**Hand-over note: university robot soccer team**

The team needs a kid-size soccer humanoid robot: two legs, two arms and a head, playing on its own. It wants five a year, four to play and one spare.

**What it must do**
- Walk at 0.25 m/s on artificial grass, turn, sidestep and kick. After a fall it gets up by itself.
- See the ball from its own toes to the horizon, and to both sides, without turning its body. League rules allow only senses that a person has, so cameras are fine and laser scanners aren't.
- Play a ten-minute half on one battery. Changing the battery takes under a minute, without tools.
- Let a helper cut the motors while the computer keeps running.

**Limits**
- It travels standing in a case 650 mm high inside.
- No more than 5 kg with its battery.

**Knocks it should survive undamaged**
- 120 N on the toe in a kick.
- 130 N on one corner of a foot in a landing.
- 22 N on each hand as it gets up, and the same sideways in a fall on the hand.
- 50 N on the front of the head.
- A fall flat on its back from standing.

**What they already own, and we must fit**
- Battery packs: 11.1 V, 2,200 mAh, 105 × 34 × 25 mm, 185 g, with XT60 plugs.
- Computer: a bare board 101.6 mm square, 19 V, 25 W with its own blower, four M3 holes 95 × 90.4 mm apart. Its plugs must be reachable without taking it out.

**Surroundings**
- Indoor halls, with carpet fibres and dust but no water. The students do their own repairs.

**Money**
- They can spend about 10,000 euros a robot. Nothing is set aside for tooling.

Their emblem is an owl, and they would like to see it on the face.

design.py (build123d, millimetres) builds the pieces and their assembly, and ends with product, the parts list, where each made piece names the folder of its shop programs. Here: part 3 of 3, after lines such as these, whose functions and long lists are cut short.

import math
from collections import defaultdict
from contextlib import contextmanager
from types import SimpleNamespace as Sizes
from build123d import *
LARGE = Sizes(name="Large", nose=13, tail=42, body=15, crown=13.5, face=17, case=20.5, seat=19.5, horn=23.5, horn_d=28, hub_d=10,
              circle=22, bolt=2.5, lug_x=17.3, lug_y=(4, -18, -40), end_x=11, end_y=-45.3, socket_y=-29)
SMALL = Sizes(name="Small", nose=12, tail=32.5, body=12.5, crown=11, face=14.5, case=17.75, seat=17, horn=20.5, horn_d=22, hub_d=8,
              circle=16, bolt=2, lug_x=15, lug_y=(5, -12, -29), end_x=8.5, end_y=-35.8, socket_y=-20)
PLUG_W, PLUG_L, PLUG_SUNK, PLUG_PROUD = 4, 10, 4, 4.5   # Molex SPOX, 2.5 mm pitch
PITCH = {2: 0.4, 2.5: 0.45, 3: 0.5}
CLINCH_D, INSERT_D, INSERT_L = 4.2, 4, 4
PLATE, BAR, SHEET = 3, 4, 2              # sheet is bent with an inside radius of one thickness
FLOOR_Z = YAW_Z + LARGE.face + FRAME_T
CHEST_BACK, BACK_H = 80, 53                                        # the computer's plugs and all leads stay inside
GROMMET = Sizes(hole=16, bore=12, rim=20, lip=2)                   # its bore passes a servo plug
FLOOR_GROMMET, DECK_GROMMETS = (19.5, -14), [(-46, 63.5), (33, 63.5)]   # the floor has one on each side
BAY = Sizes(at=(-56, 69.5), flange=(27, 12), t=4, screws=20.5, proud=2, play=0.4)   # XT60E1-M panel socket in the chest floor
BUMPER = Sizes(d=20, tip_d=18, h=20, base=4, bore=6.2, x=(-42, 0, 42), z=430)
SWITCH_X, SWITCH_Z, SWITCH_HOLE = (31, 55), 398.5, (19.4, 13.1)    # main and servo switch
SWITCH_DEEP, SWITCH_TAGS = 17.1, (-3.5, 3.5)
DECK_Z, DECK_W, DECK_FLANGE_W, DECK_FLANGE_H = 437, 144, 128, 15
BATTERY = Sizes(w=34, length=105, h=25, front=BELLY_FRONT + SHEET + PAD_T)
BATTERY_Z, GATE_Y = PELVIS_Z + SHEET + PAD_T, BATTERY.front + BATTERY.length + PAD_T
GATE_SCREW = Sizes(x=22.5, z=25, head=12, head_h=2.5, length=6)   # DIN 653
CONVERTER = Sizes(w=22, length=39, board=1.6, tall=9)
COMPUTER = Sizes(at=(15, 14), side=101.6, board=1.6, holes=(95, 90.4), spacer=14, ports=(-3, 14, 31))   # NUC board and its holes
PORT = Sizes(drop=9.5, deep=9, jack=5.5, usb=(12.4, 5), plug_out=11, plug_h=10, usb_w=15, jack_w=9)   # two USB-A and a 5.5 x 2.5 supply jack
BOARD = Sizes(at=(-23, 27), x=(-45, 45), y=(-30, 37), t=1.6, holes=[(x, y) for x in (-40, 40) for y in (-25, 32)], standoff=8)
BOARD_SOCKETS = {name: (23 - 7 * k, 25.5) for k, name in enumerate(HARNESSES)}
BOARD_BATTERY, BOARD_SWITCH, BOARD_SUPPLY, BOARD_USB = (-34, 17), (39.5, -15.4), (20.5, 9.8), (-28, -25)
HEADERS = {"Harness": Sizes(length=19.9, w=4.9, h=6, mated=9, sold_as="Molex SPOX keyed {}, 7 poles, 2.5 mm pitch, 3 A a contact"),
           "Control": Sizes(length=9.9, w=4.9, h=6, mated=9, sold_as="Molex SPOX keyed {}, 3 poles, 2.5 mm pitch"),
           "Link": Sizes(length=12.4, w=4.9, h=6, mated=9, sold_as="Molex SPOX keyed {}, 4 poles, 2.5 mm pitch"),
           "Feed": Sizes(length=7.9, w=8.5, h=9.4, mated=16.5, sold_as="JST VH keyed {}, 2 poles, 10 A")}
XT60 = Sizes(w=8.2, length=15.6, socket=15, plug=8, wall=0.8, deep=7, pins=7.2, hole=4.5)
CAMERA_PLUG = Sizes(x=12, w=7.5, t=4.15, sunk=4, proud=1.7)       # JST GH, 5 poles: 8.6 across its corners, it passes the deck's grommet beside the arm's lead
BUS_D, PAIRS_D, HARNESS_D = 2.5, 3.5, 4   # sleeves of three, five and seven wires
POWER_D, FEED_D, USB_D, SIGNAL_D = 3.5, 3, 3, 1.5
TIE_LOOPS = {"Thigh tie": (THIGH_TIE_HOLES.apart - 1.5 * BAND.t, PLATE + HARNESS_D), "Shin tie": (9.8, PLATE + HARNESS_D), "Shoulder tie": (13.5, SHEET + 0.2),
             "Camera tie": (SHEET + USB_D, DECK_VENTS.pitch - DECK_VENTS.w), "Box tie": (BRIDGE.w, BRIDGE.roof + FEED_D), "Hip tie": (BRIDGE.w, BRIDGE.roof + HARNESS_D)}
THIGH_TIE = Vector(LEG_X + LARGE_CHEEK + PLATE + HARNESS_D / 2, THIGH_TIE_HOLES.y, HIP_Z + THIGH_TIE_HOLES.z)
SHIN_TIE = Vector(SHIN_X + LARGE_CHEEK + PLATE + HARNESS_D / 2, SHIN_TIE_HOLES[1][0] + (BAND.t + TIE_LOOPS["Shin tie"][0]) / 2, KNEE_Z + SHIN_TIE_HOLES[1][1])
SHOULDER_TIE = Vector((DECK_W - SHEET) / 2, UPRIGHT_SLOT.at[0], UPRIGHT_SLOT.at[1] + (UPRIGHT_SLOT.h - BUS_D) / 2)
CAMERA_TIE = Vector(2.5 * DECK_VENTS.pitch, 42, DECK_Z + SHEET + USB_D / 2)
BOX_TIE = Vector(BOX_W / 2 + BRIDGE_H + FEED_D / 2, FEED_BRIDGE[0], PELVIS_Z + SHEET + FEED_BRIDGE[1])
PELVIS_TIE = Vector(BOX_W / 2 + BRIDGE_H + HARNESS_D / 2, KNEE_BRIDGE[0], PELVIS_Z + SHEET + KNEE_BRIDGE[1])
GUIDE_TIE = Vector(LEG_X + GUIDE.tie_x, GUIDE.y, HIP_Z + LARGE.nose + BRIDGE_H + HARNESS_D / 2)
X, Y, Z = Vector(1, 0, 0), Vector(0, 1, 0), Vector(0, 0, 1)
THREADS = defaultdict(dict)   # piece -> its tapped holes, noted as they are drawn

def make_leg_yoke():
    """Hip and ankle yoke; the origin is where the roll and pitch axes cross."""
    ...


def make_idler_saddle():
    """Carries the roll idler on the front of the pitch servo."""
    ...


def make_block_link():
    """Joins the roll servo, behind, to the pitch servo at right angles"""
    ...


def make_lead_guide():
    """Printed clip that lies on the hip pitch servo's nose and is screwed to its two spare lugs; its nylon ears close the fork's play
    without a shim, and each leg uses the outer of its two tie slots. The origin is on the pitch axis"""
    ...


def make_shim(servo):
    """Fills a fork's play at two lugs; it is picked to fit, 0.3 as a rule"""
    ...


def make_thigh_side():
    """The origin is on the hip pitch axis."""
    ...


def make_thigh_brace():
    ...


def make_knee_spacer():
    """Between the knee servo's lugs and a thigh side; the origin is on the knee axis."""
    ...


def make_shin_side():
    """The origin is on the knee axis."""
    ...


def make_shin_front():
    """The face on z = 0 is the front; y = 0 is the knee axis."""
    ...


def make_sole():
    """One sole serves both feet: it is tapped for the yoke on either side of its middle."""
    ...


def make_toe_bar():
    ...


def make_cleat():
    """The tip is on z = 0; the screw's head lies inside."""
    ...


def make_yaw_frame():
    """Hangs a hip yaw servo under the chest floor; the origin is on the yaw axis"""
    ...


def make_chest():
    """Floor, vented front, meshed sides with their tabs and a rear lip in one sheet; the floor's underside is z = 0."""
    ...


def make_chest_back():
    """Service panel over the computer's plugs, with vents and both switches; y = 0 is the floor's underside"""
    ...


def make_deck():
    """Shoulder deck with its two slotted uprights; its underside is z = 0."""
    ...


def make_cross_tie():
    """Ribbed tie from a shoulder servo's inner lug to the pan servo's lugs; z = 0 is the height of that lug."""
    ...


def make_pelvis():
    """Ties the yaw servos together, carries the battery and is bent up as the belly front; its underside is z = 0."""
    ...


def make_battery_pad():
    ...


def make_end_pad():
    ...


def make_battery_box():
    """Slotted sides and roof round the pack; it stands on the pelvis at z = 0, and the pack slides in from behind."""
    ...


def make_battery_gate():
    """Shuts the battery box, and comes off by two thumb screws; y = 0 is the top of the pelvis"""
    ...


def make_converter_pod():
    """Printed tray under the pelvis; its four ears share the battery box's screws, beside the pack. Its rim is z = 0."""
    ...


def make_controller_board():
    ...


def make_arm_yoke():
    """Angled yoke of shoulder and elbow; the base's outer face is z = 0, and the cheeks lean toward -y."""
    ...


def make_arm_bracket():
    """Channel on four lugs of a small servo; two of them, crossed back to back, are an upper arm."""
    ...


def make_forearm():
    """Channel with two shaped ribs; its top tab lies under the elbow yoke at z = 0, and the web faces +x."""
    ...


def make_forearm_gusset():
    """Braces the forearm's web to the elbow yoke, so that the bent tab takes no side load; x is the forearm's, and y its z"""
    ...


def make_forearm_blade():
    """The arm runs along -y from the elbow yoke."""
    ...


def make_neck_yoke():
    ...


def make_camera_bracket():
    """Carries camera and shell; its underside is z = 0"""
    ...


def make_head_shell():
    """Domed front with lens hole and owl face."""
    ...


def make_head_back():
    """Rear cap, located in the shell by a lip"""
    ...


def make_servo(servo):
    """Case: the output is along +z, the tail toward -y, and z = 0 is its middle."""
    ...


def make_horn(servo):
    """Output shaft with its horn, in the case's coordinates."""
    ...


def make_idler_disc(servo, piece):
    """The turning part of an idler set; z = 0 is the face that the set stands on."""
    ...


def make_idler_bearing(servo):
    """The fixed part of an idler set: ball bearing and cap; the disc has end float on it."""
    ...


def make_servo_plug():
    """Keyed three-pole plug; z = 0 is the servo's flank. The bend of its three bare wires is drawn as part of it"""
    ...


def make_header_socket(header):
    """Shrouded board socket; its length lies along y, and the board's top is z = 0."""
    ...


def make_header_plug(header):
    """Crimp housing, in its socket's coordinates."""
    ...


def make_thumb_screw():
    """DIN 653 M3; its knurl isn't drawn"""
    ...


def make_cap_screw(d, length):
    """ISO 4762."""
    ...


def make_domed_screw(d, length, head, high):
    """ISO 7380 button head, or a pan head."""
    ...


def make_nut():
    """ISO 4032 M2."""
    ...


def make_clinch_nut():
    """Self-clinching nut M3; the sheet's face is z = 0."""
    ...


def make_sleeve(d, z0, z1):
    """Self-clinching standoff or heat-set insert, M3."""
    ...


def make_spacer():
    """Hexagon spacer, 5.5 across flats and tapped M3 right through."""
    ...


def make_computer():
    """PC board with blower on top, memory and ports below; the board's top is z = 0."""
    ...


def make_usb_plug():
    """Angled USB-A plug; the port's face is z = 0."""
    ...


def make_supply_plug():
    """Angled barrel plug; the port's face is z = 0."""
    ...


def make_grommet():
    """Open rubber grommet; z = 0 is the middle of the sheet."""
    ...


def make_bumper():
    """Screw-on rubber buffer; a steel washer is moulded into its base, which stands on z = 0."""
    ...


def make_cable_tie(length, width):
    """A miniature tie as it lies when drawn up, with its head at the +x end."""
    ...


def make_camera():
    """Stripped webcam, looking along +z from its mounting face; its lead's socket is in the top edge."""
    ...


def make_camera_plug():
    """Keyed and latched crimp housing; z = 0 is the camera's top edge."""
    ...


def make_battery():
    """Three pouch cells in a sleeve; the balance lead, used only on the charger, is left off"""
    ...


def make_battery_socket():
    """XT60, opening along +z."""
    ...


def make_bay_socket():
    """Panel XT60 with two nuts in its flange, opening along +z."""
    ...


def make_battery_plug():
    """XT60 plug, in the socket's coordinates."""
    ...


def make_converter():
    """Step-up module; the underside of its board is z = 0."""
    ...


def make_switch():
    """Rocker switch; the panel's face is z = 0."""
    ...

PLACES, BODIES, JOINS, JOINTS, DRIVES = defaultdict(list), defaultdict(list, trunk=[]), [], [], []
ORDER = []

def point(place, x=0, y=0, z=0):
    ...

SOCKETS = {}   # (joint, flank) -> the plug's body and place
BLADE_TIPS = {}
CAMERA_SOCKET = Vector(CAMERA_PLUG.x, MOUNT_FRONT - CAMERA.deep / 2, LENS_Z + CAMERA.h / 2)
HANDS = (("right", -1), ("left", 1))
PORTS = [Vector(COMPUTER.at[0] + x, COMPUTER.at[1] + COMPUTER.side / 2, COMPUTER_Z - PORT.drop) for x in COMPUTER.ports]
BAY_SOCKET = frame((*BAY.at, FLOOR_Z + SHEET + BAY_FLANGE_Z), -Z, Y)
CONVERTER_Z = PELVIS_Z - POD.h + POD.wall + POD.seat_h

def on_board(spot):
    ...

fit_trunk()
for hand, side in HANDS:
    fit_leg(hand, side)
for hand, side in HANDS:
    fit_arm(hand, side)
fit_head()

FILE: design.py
# ================================================================ leads
CABLES = []


def lead(d, *stations, finish="black rubber", side=1):
    """Stations are (body, point, heading); those given as plain numbers are for the left side, and are mirrored to `side`."""
    flip = lambda v: v if isinstance(v, Vector) else Vector(side * v[0], v[1], v[2])
    CABLES.append({"d": d, "finish": finish, "through": [[body, [round(c, 2) for c in flip(p)], [round(c, 3) for c in flip(way).normalized()]] for body, p, way in stations]})


def leaves(joint, flank, way):
    """A lead leaves its plug along the servo's flank."""
    body, place = SOCKETS[joint, flank]
    return body, point(place, z=PLUG_PROUD - 1.6) + way * PLUG_L / 2, way


def enters(joint, flank, way):
    return *leaves(joint, flank, -way)[:2], way


def from_board(kind, spot, way=Z):
    return "trunk", on_board(spot) + Z * HEADERS[kind].mated, way


def through(grommet_at, z, dx, dy, way, side=1):
    """A lead's place in a grommet's bore."""
    return "trunk", Vector(side * (grommet_at[0] + dx), grommet_at[1] + dy, z + SHEET / 2), way


def into_port(index, offset, way):
    """The end of a lead at one of the computer's angled plugs."""
    return "trunk", PORTS[index] + Y * (PORT.plug_out - 3) + offset, way


# Each loop is long enough for the whole range of the joints that it crosses.
# A leg's two harnesses: the wires for the servos further on run past a plug in the same sleeve.
# The lower one keeps out of the arm's swing and away from the pack's leads: it is tied to the battery box, crosses the hip yoke on the yaw axis
# with 69 mm to its tie on the lead guide, and passes close over the pitch axis with as much again to its tie on the thigh.
OVER_BOARD = {"left hip": [("trunk", (6, 38, 414.5), (0.5, -0.9, 0.1)), ("trunk", (19.5, -1.5, 411), (0.2, -0.9, -0.3))],
              "left knee": [("trunk", (-3.5, 36, 418), (0.3, -0.9, 0.1)), ("trunk", (14.5, 5, 410.5), (0.4, -0.8, -0.4))],
              "right hip": [("trunk", (15, 34, 413.5), (0.1, -1, 0.1)), ("trunk", (20, -2, 412.5), (0, -1, -0.3))],
              "right knee": [("trunk", (21, 34, 413.5), -Y), ("trunk", (23.5, -0.5, 410.5), (-0.1, -1, -0.5))]}
TO_SHOULDER = {"left": [("trunk", (-18.5, 67.5, 420), (0.8, 0.4, 0.5)), ("trunk", (16, 69, 421.5), (0.9, -0.2, 0.1)),
                        through(DECK_GROMMETS[1], DECK_Z, -2.5, 2, Z), ("trunk", (21, 60, 470.5), (0.4, -0.7, 1))],
               "right": [("trunk", (44, 64, 420.5), (0.2, 0.4, 0.9)), through(DECK_GROMMETS[0], DECK_Z, -2, 2.5, Z), ("trunk", (47, 50.5, 463.5), (0, -1, 0.8))]}
for hand, side in HANDS:
    yoke, hip, thigh, shin, ankle, upper = (f"{hand} {b}" for b in ("hip yoke", "hip", "thigh", "shin", "ankle", "upper arm"))
    lead(HARNESS_D, from_board("Harness", BOARD_SOCKETS[f"{hand} hip"], Z - Y), *OVER_BOARD[f"{hand} hip"], through(FLOOR_GROMMET, FLOOR_Z, 2, -3.2, -Z, side),
         ("trunk", (30.5, -2.5, 363), (0.3, 1, -0.3)), enters(f"{hand} hip yaw", "inner", Y), side=side)
    lead(PAIRS_D, leaves(f"{hand} hip yaw", "inner", Y), ("trunk", (35, 54.5, 357.5), (0.1, 0.7, -0.7)), (yoke, (31, 80, 327), (-0.2, 0.2, -1)),
         (hip, (26.5, 56.5, 299), (0.2, -0.7, -0.7)), enters(f"{hand} hip roll", "inner", -Z), side=side)
    lead(BUS_D, leaves(f"{hand} hip roll", "inner", -Z), (hip, (35, 40, 250), (0.4, -1, -0.2)), (hip, (47, 21, 254), (0.6, -0.6, 0.7)), enters(f"{hand} hip pitch", "rear", Z), side=side)

    lead(HARNESS_D, from_board("Harness", BOARD_SOCKETS[f"{hand} knee"], Z - Y), *OVER_BOARD[f"{hand} knee"], through(FLOOR_GROMMET, FLOOR_Z, 2, 3.2, -Z, side),
         ("trunk", tuple(PELVIS_TIE), -Z), ("trunk", (25, 2.5, 330.5), (0.4, 0.2, -1)), (hip, tuple(GUIDE_TIE), (1, 0, 0)),
         (hip, (83.5, 7, 308), (0.6, -0.2, -0.9)), (thigh, (84.5, 3.5, 285), (-0.3, -0.1, -1)),
         (thigh, tuple(THIGH_TIE), -Z), (shin, (93, -0.5, 181), (-0.1, -0.5, -0.8)), (shin, tuple(SHIN_TIE), -Z),
         (shin, (92.5, 10, 76), (-0.1, 0.5, -0.9)), (ankle, (79, 41, 39.5), (-0.5, 1, 0.3)), enters(f"{hand} ankle roll", "outer", Z), side=side)
    lead(BUS_D, (thigh, tuple(THIGH_TIE), -Z), (thigh, (77, 6, 242), (-0.8, -0.2, -0.7)), (thigh, (58.5, 1.5, 230.5), (-0.9, -0.5, -0.6)),
         (thigh, (50.5, -14.5, 223.5), (0.1, -1, -1)), enters(f"{hand} knee", "front", -Z), side=side)
    lead(BUS_D, leaves(f"{hand} ankle roll", "outer", Z), (ankle, (68, 40, 108), (-0.4, -1, 0.2)), (ankle, (56, 21, 104), (-0.6, -0.6, -0.7)), enters(f"{hand} ankle pitch", "rear", -Z), side=side)

    lead(PAIRS_D, from_board("Harness", BOARD_SOCKETS[f"{hand} arm"], Y + Z), *TO_SHOULDER[hand], enters(f"{hand} shoulder pitch", "top", -Y), side=side)
    lead(BUS_D, leaves(f"{hand} shoulder pitch", "top", Y), ("trunk", (63.5, 28.5, 471), (0.3, 1, -0.2)), ("trunk", tuple(SHOULDER_TIE), (0.5, 1, 0)), ("trunk", (89, 58, 470), (1, 0, 0)),
         (upper, (124, 32, 461), (0.6, -0.8, -0.2)), (upper, (131, -9, 445), (-0.3, -0.6, -1)), enters(f"{hand} shoulder roll", "outer", -Z), side=side)
    lead(BUS_D, leaves(f"{hand} shoulder roll", "inner", -Z), (upper, (84, 2, 390.5), (0, 0.9, -0.5)), (upper, (97.5, 18, 379.5), (1, -0.2, -0.4)), enters(f"{hand} elbow", "top", -Y), side=side)

lead(BUS_D, from_board("Harness", BOARD_SOCKETS["neck"], Y + Z), ("trunk", (-39.5, 65, 421.5), (-0.3, 0.3, 0.9)), through(DECK_GROMMETS[0], DECK_Z, 2.5, 2.5, Z),
     ("trunk", (-37.5, 55, 456), (0.5, -0.8, 0.4)), ("trunk", (-19, 28, 459.5), (0.4, -0.9, 0)), enters("neck pan", "right", -Y))
lead(BUS_D, leaves("neck pan", "left", Y), ("trunk", (11, 36, 459.5), (-0.5, 1, 0)), ("trunk", (-16, 54, 468), (-1, 0, 0.4)), ("trunk", (-30, 52, 487), Z),
     ("head", (-12, 42, 501), (1, -0.8, -0.1)), enters("head tilt", "under", -Y))

# Camera and controller board to the computer
lead(USB_D, ("head", CAMERA_SOCKET + Z * CAMERA_PLUG.proud, Z), ("head", (16, -4.5, 570), (0.3, 0.9, 0.2)), ("head", (24.5, 14, 554), (0.2, 0.1, -1)), ("head", (25.5, 9.5, 521.5), (0, 0.1, -1)),
     ("trunk", (30, 40, 505.5), (0.2, 0.9, 0.1)), ("trunk", (38, 67, 490.5), -Z), ("trunk", (31, 47, 474), (-0.1, -1, -0.1)), ("trunk", (24, 25, 456), (-0.1, 0, -1)),
     ("trunk", CAMERA_TIE, Y), ("trunk", (23, 49.5, 443), (0.2, 0.9, 0.7)), ("trunk", (30, 60, 446), (1, 1, -0.4)),
     through(DECK_GROMMETS[1], DECK_Z, 2, 3, (0.1, 0.35, -1)), into_port(1, Vector(5, 0, PORT.plug_h / 2), -Z))
lead(USB_D, from_board("Link", BOARD_USB, Y + 2 * Z), ("trunk", (-48.5, 16.5, 418), (0.1, 1, 0.2)), ("trunk", (-48, 58, 414), (0.1, 1, -0.2)),
     ("trunk", (-32.5, 75, 411), (1, 0.2, 0)), into_port(0, X * -PORT.usb_w / 2, X))

# Pack to the panel socket, and from there in a loop, 70 mm red and 65 mm black, down into the cups on the end of the board's plug
BATTERY_LINK = {-1: [("trunk", (-64, 72.5, 421.5), (-0.3, -0.2, 1)), ("trunk", (-66.5, 61.5, 433), (0.1, -0.9, 0.3)), ("trunk", (-60, 45, 431), (0.6, -1, -0.9))],
                1: [("trunk", (-53, 75, 419.5), (-0.1, 0.1, 0.7)), ("trunk", (-56.5, 70.5, 431.5), (-0.4, -1, 0.8)),
                    ("trunk", (-58.5, 59.5, 434), (0, -1, -0.2)), ("trunk", (-57.5, 51, 429), (0.1, -0.9, -1))]}
for way, colour in ((-1, "red rubber"), (1, "black rubber")):
    pin = point(BAY_SOCKET, y=way * XT60.pins / 2)
    cup = on_board(BOARD_BATTERY) + Vector(0, way * XT60.pins / 2, XT60.socket + XT60.plug)
    lead(POWER_D, ("trunk", (-BATTERY.w / 2, BAY.at[1], BATTERY_Z + 6 + 2 * way), -X), ("trunk", (pin.X + 19 - 2 * way, BAY.at[1], BATTERY_Z + 6 + 2 * way), -X),
         ("trunk", pin - Z * (XT60.socket + XT60.plug), Z), finish=colour)
    lead(POWER_D, ("trunk", pin, Z), *BATTERY_LINK[way], ("trunk", cup, -Z), finish=colour)

# Board to the converter on the right, and converter to the computer on the left; both run inside the frame, and are tied to the battery box
beside_box = lambda way: ("trunk", tuple(BOX_TIE), way)
terminal = lambda x, y, way: ("trunk", Vector(x, y, CONVERTER_Z + CONVERTER.board), way)
lead(FEED_D, from_board("Feed", BOARD_SUPPLY, (0.5, -1, 0.5)), ("trunk", (24.5, 2, 415.5), (0.5, -1, -0.5)), through(FLOOR_GROMMET, FLOOR_Z, 4.4, 0, -Z, -1),
     ("trunk", (30, 2.5, 367), (-0.1, 1, -0.2)), beside_box(Y), ("trunk", (26, 61.5, 353.5), (0, 0.2, -0.9)), ("trunk", (18.5, 59, 340), (-0.9, -0.6, -0.5)),
     ("trunk", (9, 44, 339), (-0.1, -1, 0)), terminal(-9.5, 33, (0, -1, -1)), finish="red rubber", side=-1)
lead(FEED_D, terminal(8.5, 23, (0, 1, 1)), ("trunk", (8.5, 43.5, 339.5), (0.1, 1, -0.2)), ("trunk", (17.5, 59, 339.5), (0.9, 0.5, 0.4)), ("trunk", (26, 61.5, 353.5), (0, -0.2, 1)),
     beside_box(-Y), ("trunk", (30, 2.5, 367), (0.1, -1, 0.2)), through(FLOOR_GROMMET, FLOOR_Z, 4.4, 0, Z), ("trunk", (40, -5.5, 410), (0.8, 0.6, 0.2)),
     ("trunk", (62.5, 40, 412), (0.2, 1, 0)), ("trunk", (63.5, 63, 413.5), (-0.3, 1, 0)), into_port(2, X * PORT.jack_w / 2, -X))

# The switches' three wires lie in a loop that lets the back panel come 80 mm off; a link joins their two nearer tags
main_tags, servo_tags = ([Vector(x + tag, CHEST_BACK + SHEET - SWITCH_DEEP, SWITCH_Z) for tag in SWITCH_TAGS] for x in SWITCH_X)
for k, tag, colour in ((1, main_tags[0], "black rubber"), (0, main_tags[1], "red rubber"), (-1, servo_tags[1], "red rubber")):
    lead(SIGNAL_D, from_board("Control", (BOARD_SWITCH[0], BOARD_SWITCH[1] + 2.5 * k), X + Z), ("trunk", (36 + 2 * k, -2, 402), -Y), ("trunk", (50, -22 + 2 * k, 398), X),
         ("trunk", (64 - 2 * k, -4, 396), Y), ("trunk", tag - Y * 20, Y), ("trunk", tag, Y), finish=colour)
lead(SIGNAL_D, ("trunk", main_tags[1] + Z * 1.5, -Y), ("trunk", (main_tags[1] + servo_tags[0]) / 2 + Vector(0, -9, 3), X), ("trunk", servo_tags[0], Y), finish="red rubber")


def copies(piece, shape):
    return [place * shape for place in PLACES[piece]]


if __name__ == "__main__":
    assembly = Compound(children=[
        *copies("Chest", make_chest()),  # Chest
        *copies("Chest back", make_chest_back()),  # Chest back
        *copies("Deck", make_deck()),  # Deck
        *copies("Cross tie", make_cross_tie()),  # Cross tie
        *copies("Yaw frame", make_yaw_frame()),  # Yaw frame
        *copies("Pelvis", make_pelvis()),  # Pelvis
        *copies("Battery pad", make_battery_pad()),  # Battery pad
        *copies("End pad", make_end_pad()),  # End pad

        *copies("Battery box", make_battery_box()),  # Battery box
        *copies("Battery gate", make_battery_gate()),  # Battery gate
        *copies("Converter pod", make_converter_pod()),  # Converter pod
        *copies("Controller board", make_controller_board()),  # Controller board
        *copies("Leg yoke", make_leg_yoke()),  # Leg yoke
        *copies("Idler saddle", make_idler_saddle()),  # Idler saddle
        *copies("Block link", make_block_link()),  # Block link
        *copies("Lead guide", make_lead_guide()),  # Lead guide
        *copies("Large shim", make_shim(LARGE)),  # Large shim
        *copies("Small shim", make_shim(SMALL)),  # Small shim
        *copies("Thigh side", make_thigh_side()),  # Thigh side
        *copies("Thigh brace", make_thigh_brace()),  # Thigh brace
        *copies("Knee spacer", make_knee_spacer()),  # Knee spacer
        *copies("Shin side", make_shin_side()),  # Shin side
        *copies("Shin front", make_shin_front()),  # Shin front
        *copies("Sole", make_sole()),  # Sole
        *copies("Toe bar", make_toe_bar()),  # Toe bar
        *copies("Cleat", make_cleat()),  # Cleat
        *copies("Arm yoke", make_arm_yoke()),  # Arm yoke
        *copies("Arm bracket", make_arm_bracket()),  # Arm bracket
        *copies("Forearm", make_forearm()),  # Forearm
        *copies("Forearm gusset", make_forearm_gusset()),  # Forearm gusset
        *copies("Forearm blade", make_forearm_blade()),  # Forearm blade
        *copies("Neck yoke", make_neck_yoke()),  # Neck yoke
        *copies("Camera bracket", make_camera_bracket()),  # Camera bracket
        *copies("Head shell", make_head_shell()),  # Head shell
        *copies("Head back", make_head_back()),  # Head back
        *copies("Large servo", make_servo(LARGE)),  # Large servo
        *copies("Large horn", make_horn(LARGE)),  # Large horn
        *copies("Small servo", make_servo(SMALL)),  # Small servo
        *copies("Small horn", make_horn(SMALL)),  # Small horn
        *copies("Large idler bearing", make_idler_bearing(LARGE)),  # Large idler bearing
        *copies("Large idler disc", make_idler_disc(LARGE, "Large idler disc")),  # Large idler disc
        *copies("Roll idler disc", make_idler_disc(LARGE, "Roll idler disc")),  # Roll idler disc
        *copies("Small idler bearing", make_idler_bearing(SMALL)),  # Small idler bearing
        *copies("Small idler disc", make_idler_disc(SMALL, "Small idler disc")),  # Small idler disc
        *copies("Servo plug", make_servo_plug()),  # Servo plug
        *copies("Computer", make_computer()),  # Computer
        *copies("Camera", make_camera()),  # Camera
        *copies("Camera plug", make_camera_plug()),  # Camera plug
        *copies("Battery", make_battery()),  # Battery
        *copies("Battery socket", make_battery_socket()),  # Battery socket
        *copies("Bay socket", make_bay_socket()),  # Bay socket
        *copies("Battery plug", make_battery_plug()),  # Battery plug
        *copies("Harness socket", make_header_socket(HEADERS["Harness"])),  # Harness socket
        *copies("Harness plug", make_header_plug(HEADERS["Harness"])),  # Harness plug
        *copies("Control socket", make_header_socket(HEADERS["Control"])),  # Control socket
        *copies("Control plug", make_header_plug(HEADERS["Control"])),  # Control plug
        *copies("Link socket", make_header_socket(HEADERS["Link"])),  # Link socket
        *copies("Link plug", make_header_plug(HEADERS["Link"])),  # Link plug
        *copies("Feed socket", make_header_socket(HEADERS["Feed"])),  # Feed socket
        *copies("Feed plug", make_header_plug(HEADERS["Feed"])),  # Feed plug
        *copies("USB plug", make_usb_plug()),  # USB plug
        *copies("Supply plug", make_supply_plug()),  # Supply plug
        *copies("Grommet", make_grommet()),  # Grommet
        *copies("Bumper", make_bumper()),  # Bumper
        *copies("Thigh tie", make_cable_tie(*TIE_LOOPS["Thigh tie"])),  # Thigh tie
        *copies("Shin tie", make_cable_tie(*TIE_LOOPS["Shin tie"])),  # Shin tie
        *copies("Shoulder tie", make_cable_tie(*TIE_LOOPS["Shoulder tie"])),  # Shoulder tie
        *copies("Camera tie", make_cable_tie(*TIE_LOOPS["Camera tie"])),  # Camera tie
        *copies("Box tie", make_cable_tie(*TIE_LOOPS["Box tie"])),  # Box tie
        *copies("Hip tie", make_cable_tie(*TIE_LOOPS["Hip tie"])),  # Hip tie
        *copies("Converter", make_converter()),  # Converter
        *copies("Switch", make_switch()),  # Switch
        *copies("Standoff", make_sleeve(CLINCH_D, 0, BOARD.standoff)),  # Standoff
        *copies("Spacer", make_spacer()),  # Spacer
        *copies("Insert", make_sleeve(INSERT_D, -INSERT_L, 0)),  # Insert
        *copies("Clinch nut", make_clinch_nut()),  # Clinch nut
        *copies("Nut", make_nut()),  # Nut
        *copies("Screw M2x5", make_cap_screw(2, 5)),  # Screw M2x5
        *copies("Screw M2x6", make_cap_screw(2, 6)),  # Screw M2x6
        *copies("Screw M2x8", make_cap_screw(2, 8)),  # Screw M2x8
        *copies("Screw M2.5x6", make_cap_screw(2.5, 6)),  # Screw M2.5x6
        *copies("Screw M2.5x14", make_cap_screw(2.5, 14)),  # Screw M2.5x14
        *copies("Screw M3x8", make_cap_screw(3, 8)),  # Screw M3x8
        *copies("Screw M3x10", make_cap_screw(3, 10)),  # Screw M3x10
        *copies("Button screw M2.5x6", make_domed_screw(2.5, 6, 4.7, 1.4)),  # Button screw M2.5x6
        *copies("Button screw M3x6", make_domed_screw(3, 6, 5.7, 1.65)),  # Button screw M3x6
        *copies("Button screw M3x8", make_domed_screw(3, 8, 5.7, 1.65)),  # Button screw M3x8
        *copies("Thumb screw M3x6", make_thumb_screw()),  # Thumb screw M3x6
        *copies("Tapping screw 2.2x6.5", make_domed_screw(2.2, 6.5, 4.2, 1.8)),  # Tapping screw 2.2x6.5
    ])

    GREY, BLUE, TAN, RED = "#9698a6 anodised", "#1c7fa6 anodised", "#b5875a anodised", "#a01414 anodised"

    def made(name, material, finish=GREY):
        threads = {"threads": list(THREADS[name].values())} if THREADS[name] else {}
        return {name: {"folder": name.lower().replace(" ", "_"), "material": material, "finish": finish, **threads}}

    def bought(name, sold_as, finish, material, grams, **more):
        threads = {"threads": list(THREADS[name].values())} if THREADS[name] else {}
        return {name: {"bought": sold_as, "finish": finish, "material": material, "grams": grams, **threads, **more}}

    MILLED, BENT = "aluminium 6061-T6", "aluminium 5052-H32"   # 6061-T6 cracks at these bends and T4 is too weak for the arms
    MX64 = "Dynamixel MX-64 bus servo 12 V 4.1 A 6.0 N m, coreless motor, 200:1 spur gearbox, 12-bit magnetic encoder"
    MX28 = "Dynamixel MX-28 bus servo 12 V 1.4 A 2.5 N m, coreless motor, 193:1 spur gearbox, 12-bit magnetic encoder"
    LARGE_IDLER, SMALL_IDLER = "Robotis HN05-I101 idler set with ball bearing", "Robotis HN07-I101 idler set with ball bearing"
    pieces = {}
    for name in ("Cross tie", "Yaw frame", "Leg yoke", "Idler saddle", "Block link", "Thigh side", "Thigh brace", "Knee spacer", "Shin front", "Sole", "Toe bar", "Cleat", "Forearm gusset", "Forearm blade"):
        pieces |= made(name, MILLED)
    for name in ("Chest", "Chest back", "Pelvis", "Battery gate", "Arm yoke", "Arm bracket", "Forearm", "Neck yoke", "Camera bracket"):
        pieces |= made(name, BENT)
    for name in ("Head shell", "Head back", "Battery box", "Converter pod", "Lead guide"):
        pieces |= made(name, "PA12", "#9698a6 paint")
    pieces |= made("Shin side", MILLED, TAN) | made("Deck", BENT, BLUE) | made("Controller board", "FR4", "green")
    for servo in (LARGE, SMALL):
        pieces |= made(f"{servo.name} shim", "stainless steel 304", "steel")
    pieces |= made("Battery pad", "foam", "black foam") | made("End pad", "foam", "black foam")
    pieces |= bought("Large servo", MX64, "#74767f plastic", "PA6-GF30", 118) | bought("Large horn", MX64, GREY, MILLED, 8)
    pieces |= bought("Small servo", MX28, "#1c1c1c plastic", "PA6-GF30", 68) | bought("Small horn", MX28, RED, MILLED, 4)
    pieces |= bought("Large idler bearing", LARGE_IDLER, "steel", "bearing steel 100Cr6", 2.5)
    pieces |= bought("Large idler disc", LARGE_IDLER, GREY, MILLED, 5) | bought("Roll idler disc", LARGE_IDLER, TAN, MILLED, 5)
    pieces |= bought("Small idler bearing", SMALL_IDLER, RED, "bearing steel 100Cr6", 1.5) | bought("Small idler disc", SMALL_IDLER, RED, MILLED, 3)
    pieces |= bought("Servo plug", "Molex SPOX 5264 keyed plug, 3 poles, 2.5 mm pitch", "#e8e2cf plastic", "PA6", 0.4)
    pieces |= bought("Computer", "NUC computer board 19 V 25 W with blower, memory, drive and Wi-Fi", "#2f6b2f plastic", "FR4", 290)
    pieces |= bought("Camera", "USB 2.0 webcam module 5 V, 1280 x 720, 78 degree lens, with JST GH socket", "black plastic", "ABS", 30)
    pieces |= bought("Camera plug", "JST GH keyed plug, 5 poles, 1.25 mm pitch", "#e8e2cf plastic", "PA6", 0.1)
    pieces |= bought("Battery", "lithium polymer battery 3S 11.1 V 2200 mAh 30C with XT60 plug and balance lead", "#3a3a40 plastic", "PVC", 185)
    pieces |= bought("Battery socket", "XT60 board socket 60 A", "#f0a030 plastic", "PA6", 4) | bought("Battery plug", "XT60 plug 60 A", "#f0a030 plastic", "PA6", 4)
    pieces |= bought("Bay socket", "XT60E1-M panel socket 60 A with two M2.5 nuts", "#f0a030 plastic", "PA6", 6)
    for kind, header in HEADERS.items():
        for half in ("socket", "plug"):
            pieces |= bought(f"{kind} {half}", header.sold_as.format(half), "#e8e2cf plastic", "PA6", 0.7)
    pieces |= bought("USB plug", "angled USB-A plug", "black plastic", "PVC", 4) | bought("Supply plug", "angled barrel plug 5.5 x 2.5, 5 A", "black plastic", "PVC", 4)
    pieces |= bought("Grommet", f"open grommet for a {GROMMET.hole} mm hole in {SHEET} mm sheet", "black rubber", "rubber", 1.2)
    for name in TIE_LOOPS:
        pieces |= bought(name, "cable tie 1.8 x 100, 80 N", "black plastic", "PA6", 0.1, flexible=True)
    pieces |= bought("Bumper", f"screw-on rubber buffer {BUMPER.d} x {BUMPER.h} with steel washer, 70 Shore A", "black rubber", "rubber", 7)
    pieces |= bought("Thumb screw M3x6", "knurled thumb screw DIN 653 M3x6", "steel", "stainless steel 304", 2.5,
                     threads=[{"male": True, "d": 3, "pitch": PITCH[3], "from": [0, 0, 0], "to": [0, 0, -GATE_SCREW.length]}])
    pieces |= bought("Converter", "step-up converter module 12 V to 19 V 3 A", "#24457a plastic", "FR4", 18)
    pieces |= bought("Spacer", f"hexagon spacer M3 x {COMPUTER.spacer}", "brass", "brass C360", 2)
    pieces |= {"Switch": {"bought": "SWITCH rocker"}, "Insert": {"bought": f"INSERT M3x{INSERT_L}"}, "Standoff": {"bought": f"STANDOFF M3x{BOARD.standoff}"}}
    pieces |= {"Nut": {"bought": "ISO4032 M2"}, "Clinch nut": {"bought": "CLINCH M3"}}
    # Every screw that goes into metal is set with medium threadlocker, which isn't listed as a piece
    for kind, standard in (("Screw", "ISO4762"), ("Button screw", "ISO7380"), ("Tapping screw", "TAPPING")):
        pieces |= {name: {"bought": name.replace(kind, standard)} for name in PLACES if name.startswith(kind)}

    def pose(seconds, **turns):
        return {"move": {joint.replace("_", " "): angle for joint, angle in turns.items()}, "seconds": seconds}

    product = {
        "name": "Kid-size soccer humanoid robot",
        "yearly": 5,
        "pieces": pieces,
        "bodies": dict(BODIES),
        "joins": JOINS,
        "joints": JOINTS,
        # On one leg the hip roll bears 2.3 N m and the bent knee 2.2 N m, for two fifths of a stride: twice the rated torque and two fifths
        # of the peak. It walks in spells, for minutes at most, and each servo reports its temperature and shuts down at 80 C.
        # It gets up with the blade tips within 70 mm of plumb under shoulders and elbows, where 22 N asks 1.5 N m.
        # A landing on the toes beyond 5.5 N m, 70 N, turns the ankle back until the heel cleats bear too.
        "drives": DRIVES,
        "tools": [{"on": blade, "at": list(tip), "payload_kg": 0} for blade, tip in BLADE_TIPS.items()],
        "balances": True,
        # Rails
        #   pack      11.1 V, 66 A: 3S battery, its XT60 in the chest floor, a 70 mm link of 14 AWG, the XT60 of the controller board (J1) and a 25 A fuse there
        #   servo     11.1 V, 14 A in the walk and 23 A in a kick: through a P-MOSFET that the servo rocker switches; it stops all drives and leaves the computer on
        #   computer  19 V, 1.3 A: through a second P-MOSFET, a 4 A fuse, J3 (2.5 A, 20 AWG) and the step-up converter under the pelvis
        #   logic     5 V from a step-down converter and 3.3 V from a regulator, behind the second MOSFET and a 1 A fuse; 5 V, 0.5 A from the computer's USB for the camera
        #   The pack's usable 1.76 Ah give 6.4 minutes of unbroken walking at 16.5 A, or 19 of standing at 5.5 A: a ten-minute half only if it walks
        #   for 45 % of it or less. Else the pack is changed through the gate when the buzzer sounds, ahead of the cut-off.
        #   The main rocker (J2) opens both MOSFETs. So does a comparator when the pack, which has no protection of its own, falls to 9.6 V;
        #   0.02 mA then remain. The microcontroller reads the pack's voltage and sounds the buzzer from 10.5 V; its firmware is no part of this design.
        # Motors and encoders: each servo has its own H-bridge and magnetic encoder; none has a brake. Only the data wire is common to a harness:
        # each supply pair is 22 AWG on SPOX contacts of its own, behind a resettable fuse that holds 3 A and trips at 5 A.
        # A leg servo draws 1.6 A at 2.3 N m, and 3.8 A only at stall, which its own socket, a SPOX too, bears for the seconds until it shuts down.
        #   J4, J6    left and right hip, lanes 1 and 2: a pair each for hip yaw, hip roll and hip pitch
        #   J5, J7    left and right knee, lanes 1 and 2: a pair each for knee, ankle roll and ankle pitch
        #   J8, J10   left and right arm, lane 3: a pair for shoulder pitch (1.3 A at stall), and one for shoulder roll and elbow (2.6 A)
        #   J9        neck, lane 3: one pair for pan and tilt (2.6 A at stall)
        #   J13       spare, RS-485, with a TVS array (D3) at the socket
        # Sensors: gyroscope and accelerometer on the board, read over SPI; camera and board (J11) by USB to the computer, whose blower runs from its own board
        # The wires in one sleeve are drawn as one lead
        "cables": CABLES,
        "order": ORDER,
        "show": [
            pose(0.8, neck_pan=65, head_tilt=15),
            pose(0.8, neck_pan=-15, head_tilt=50, left_shoulder_roll=20, right_shoulder_roll=20),
            pose(0.7, left_hip_pitch=35, left_knee=65, left_ankle_pitch=30, left_hip_yaw=15, right_shoulder_pitch=30, left_shoulder_pitch=-30),
            pose(0.7, left_hip_pitch=0, left_knee=0, left_ankle_pitch=0, left_hip_yaw=0, right_shoulder_pitch=0, left_shoulder_pitch=0),
            pose(0.6, right_hip_pitch=30, right_knee=60, right_ankle_pitch=30, right_hip_roll=10, right_ankle_roll=-10, right_hip_yaw=8),
            pose(0.5, right_hip_pitch=5, right_knee=90, right_ankle_pitch=20, right_shoulder_pitch=25, left_shoulder_pitch=-25),
            pose(0.5, right_hip_pitch=70, right_knee=15, right_ankle_pitch=-15, right_shoulder_pitch=-45, left_shoulder_pitch=45, left_elbow=40, head_tilt=20),
            pose(0.5, right_hip_pitch=30, right_knee=60, right_ankle_pitch=30, right_hip_roll=0, right_ankle_roll=0, right_hip_yaw=0),
            pose(1.0, right_hip_pitch=0, right_knee=0, right_ankle_pitch=0, neck_pan=0, head_tilt=-15, left_shoulder_pitch=140, right_shoulder_pitch=140, left_elbow=-10, right_elbow=-10),
            pose(1.0, head_tilt=0, left_shoulder_pitch=0, right_shoulder_pitch=0, left_shoulder_roll=0, right_shoulder_roll=0, left_elbow=0, right_elbow=0),
        ],
        "spec": {"size": [None, None, 580], "grams": 4300, "volts": 11.1,
                 "loads": [{"on": "Toe bar-1", "newtons": 120, "way": [0, 1, 0]},          # a kick
                           {"on": "Cleat-1", "newtons": 130, "way": [0, 0, 1]},            # a landing at three times its weight
                           {"on": "Forearm blade-1", "newtons": 22, "way": [0, 0, 1]},     # half its weight, as it gets up
                           {"on": "Forearm blade-1", "newtons": 22, "way": [-1, 0, 0], "at": list(BLADE_TIPS["Forearm blade-1"])},   # the same sideways, in a fall on the hand
                           {"on": "Head shell-1", "newtons": 50, "way": [0, 1, 0]},        # a knock
                           *[{"on": f"Bumper-{k + 1}", "newtons": 735, "way": [0, -1, 0]} for k in range(len(BUMPER.x))],   # a fall on the back: 2.2 kN on the three together
                           {"on": "Deck-1", "newtons": 1400, "way": [0, -1, 0], "at": [0, CHEST_BACK, DECK_Z]}]},           # the part of that which crosses the chest
    }
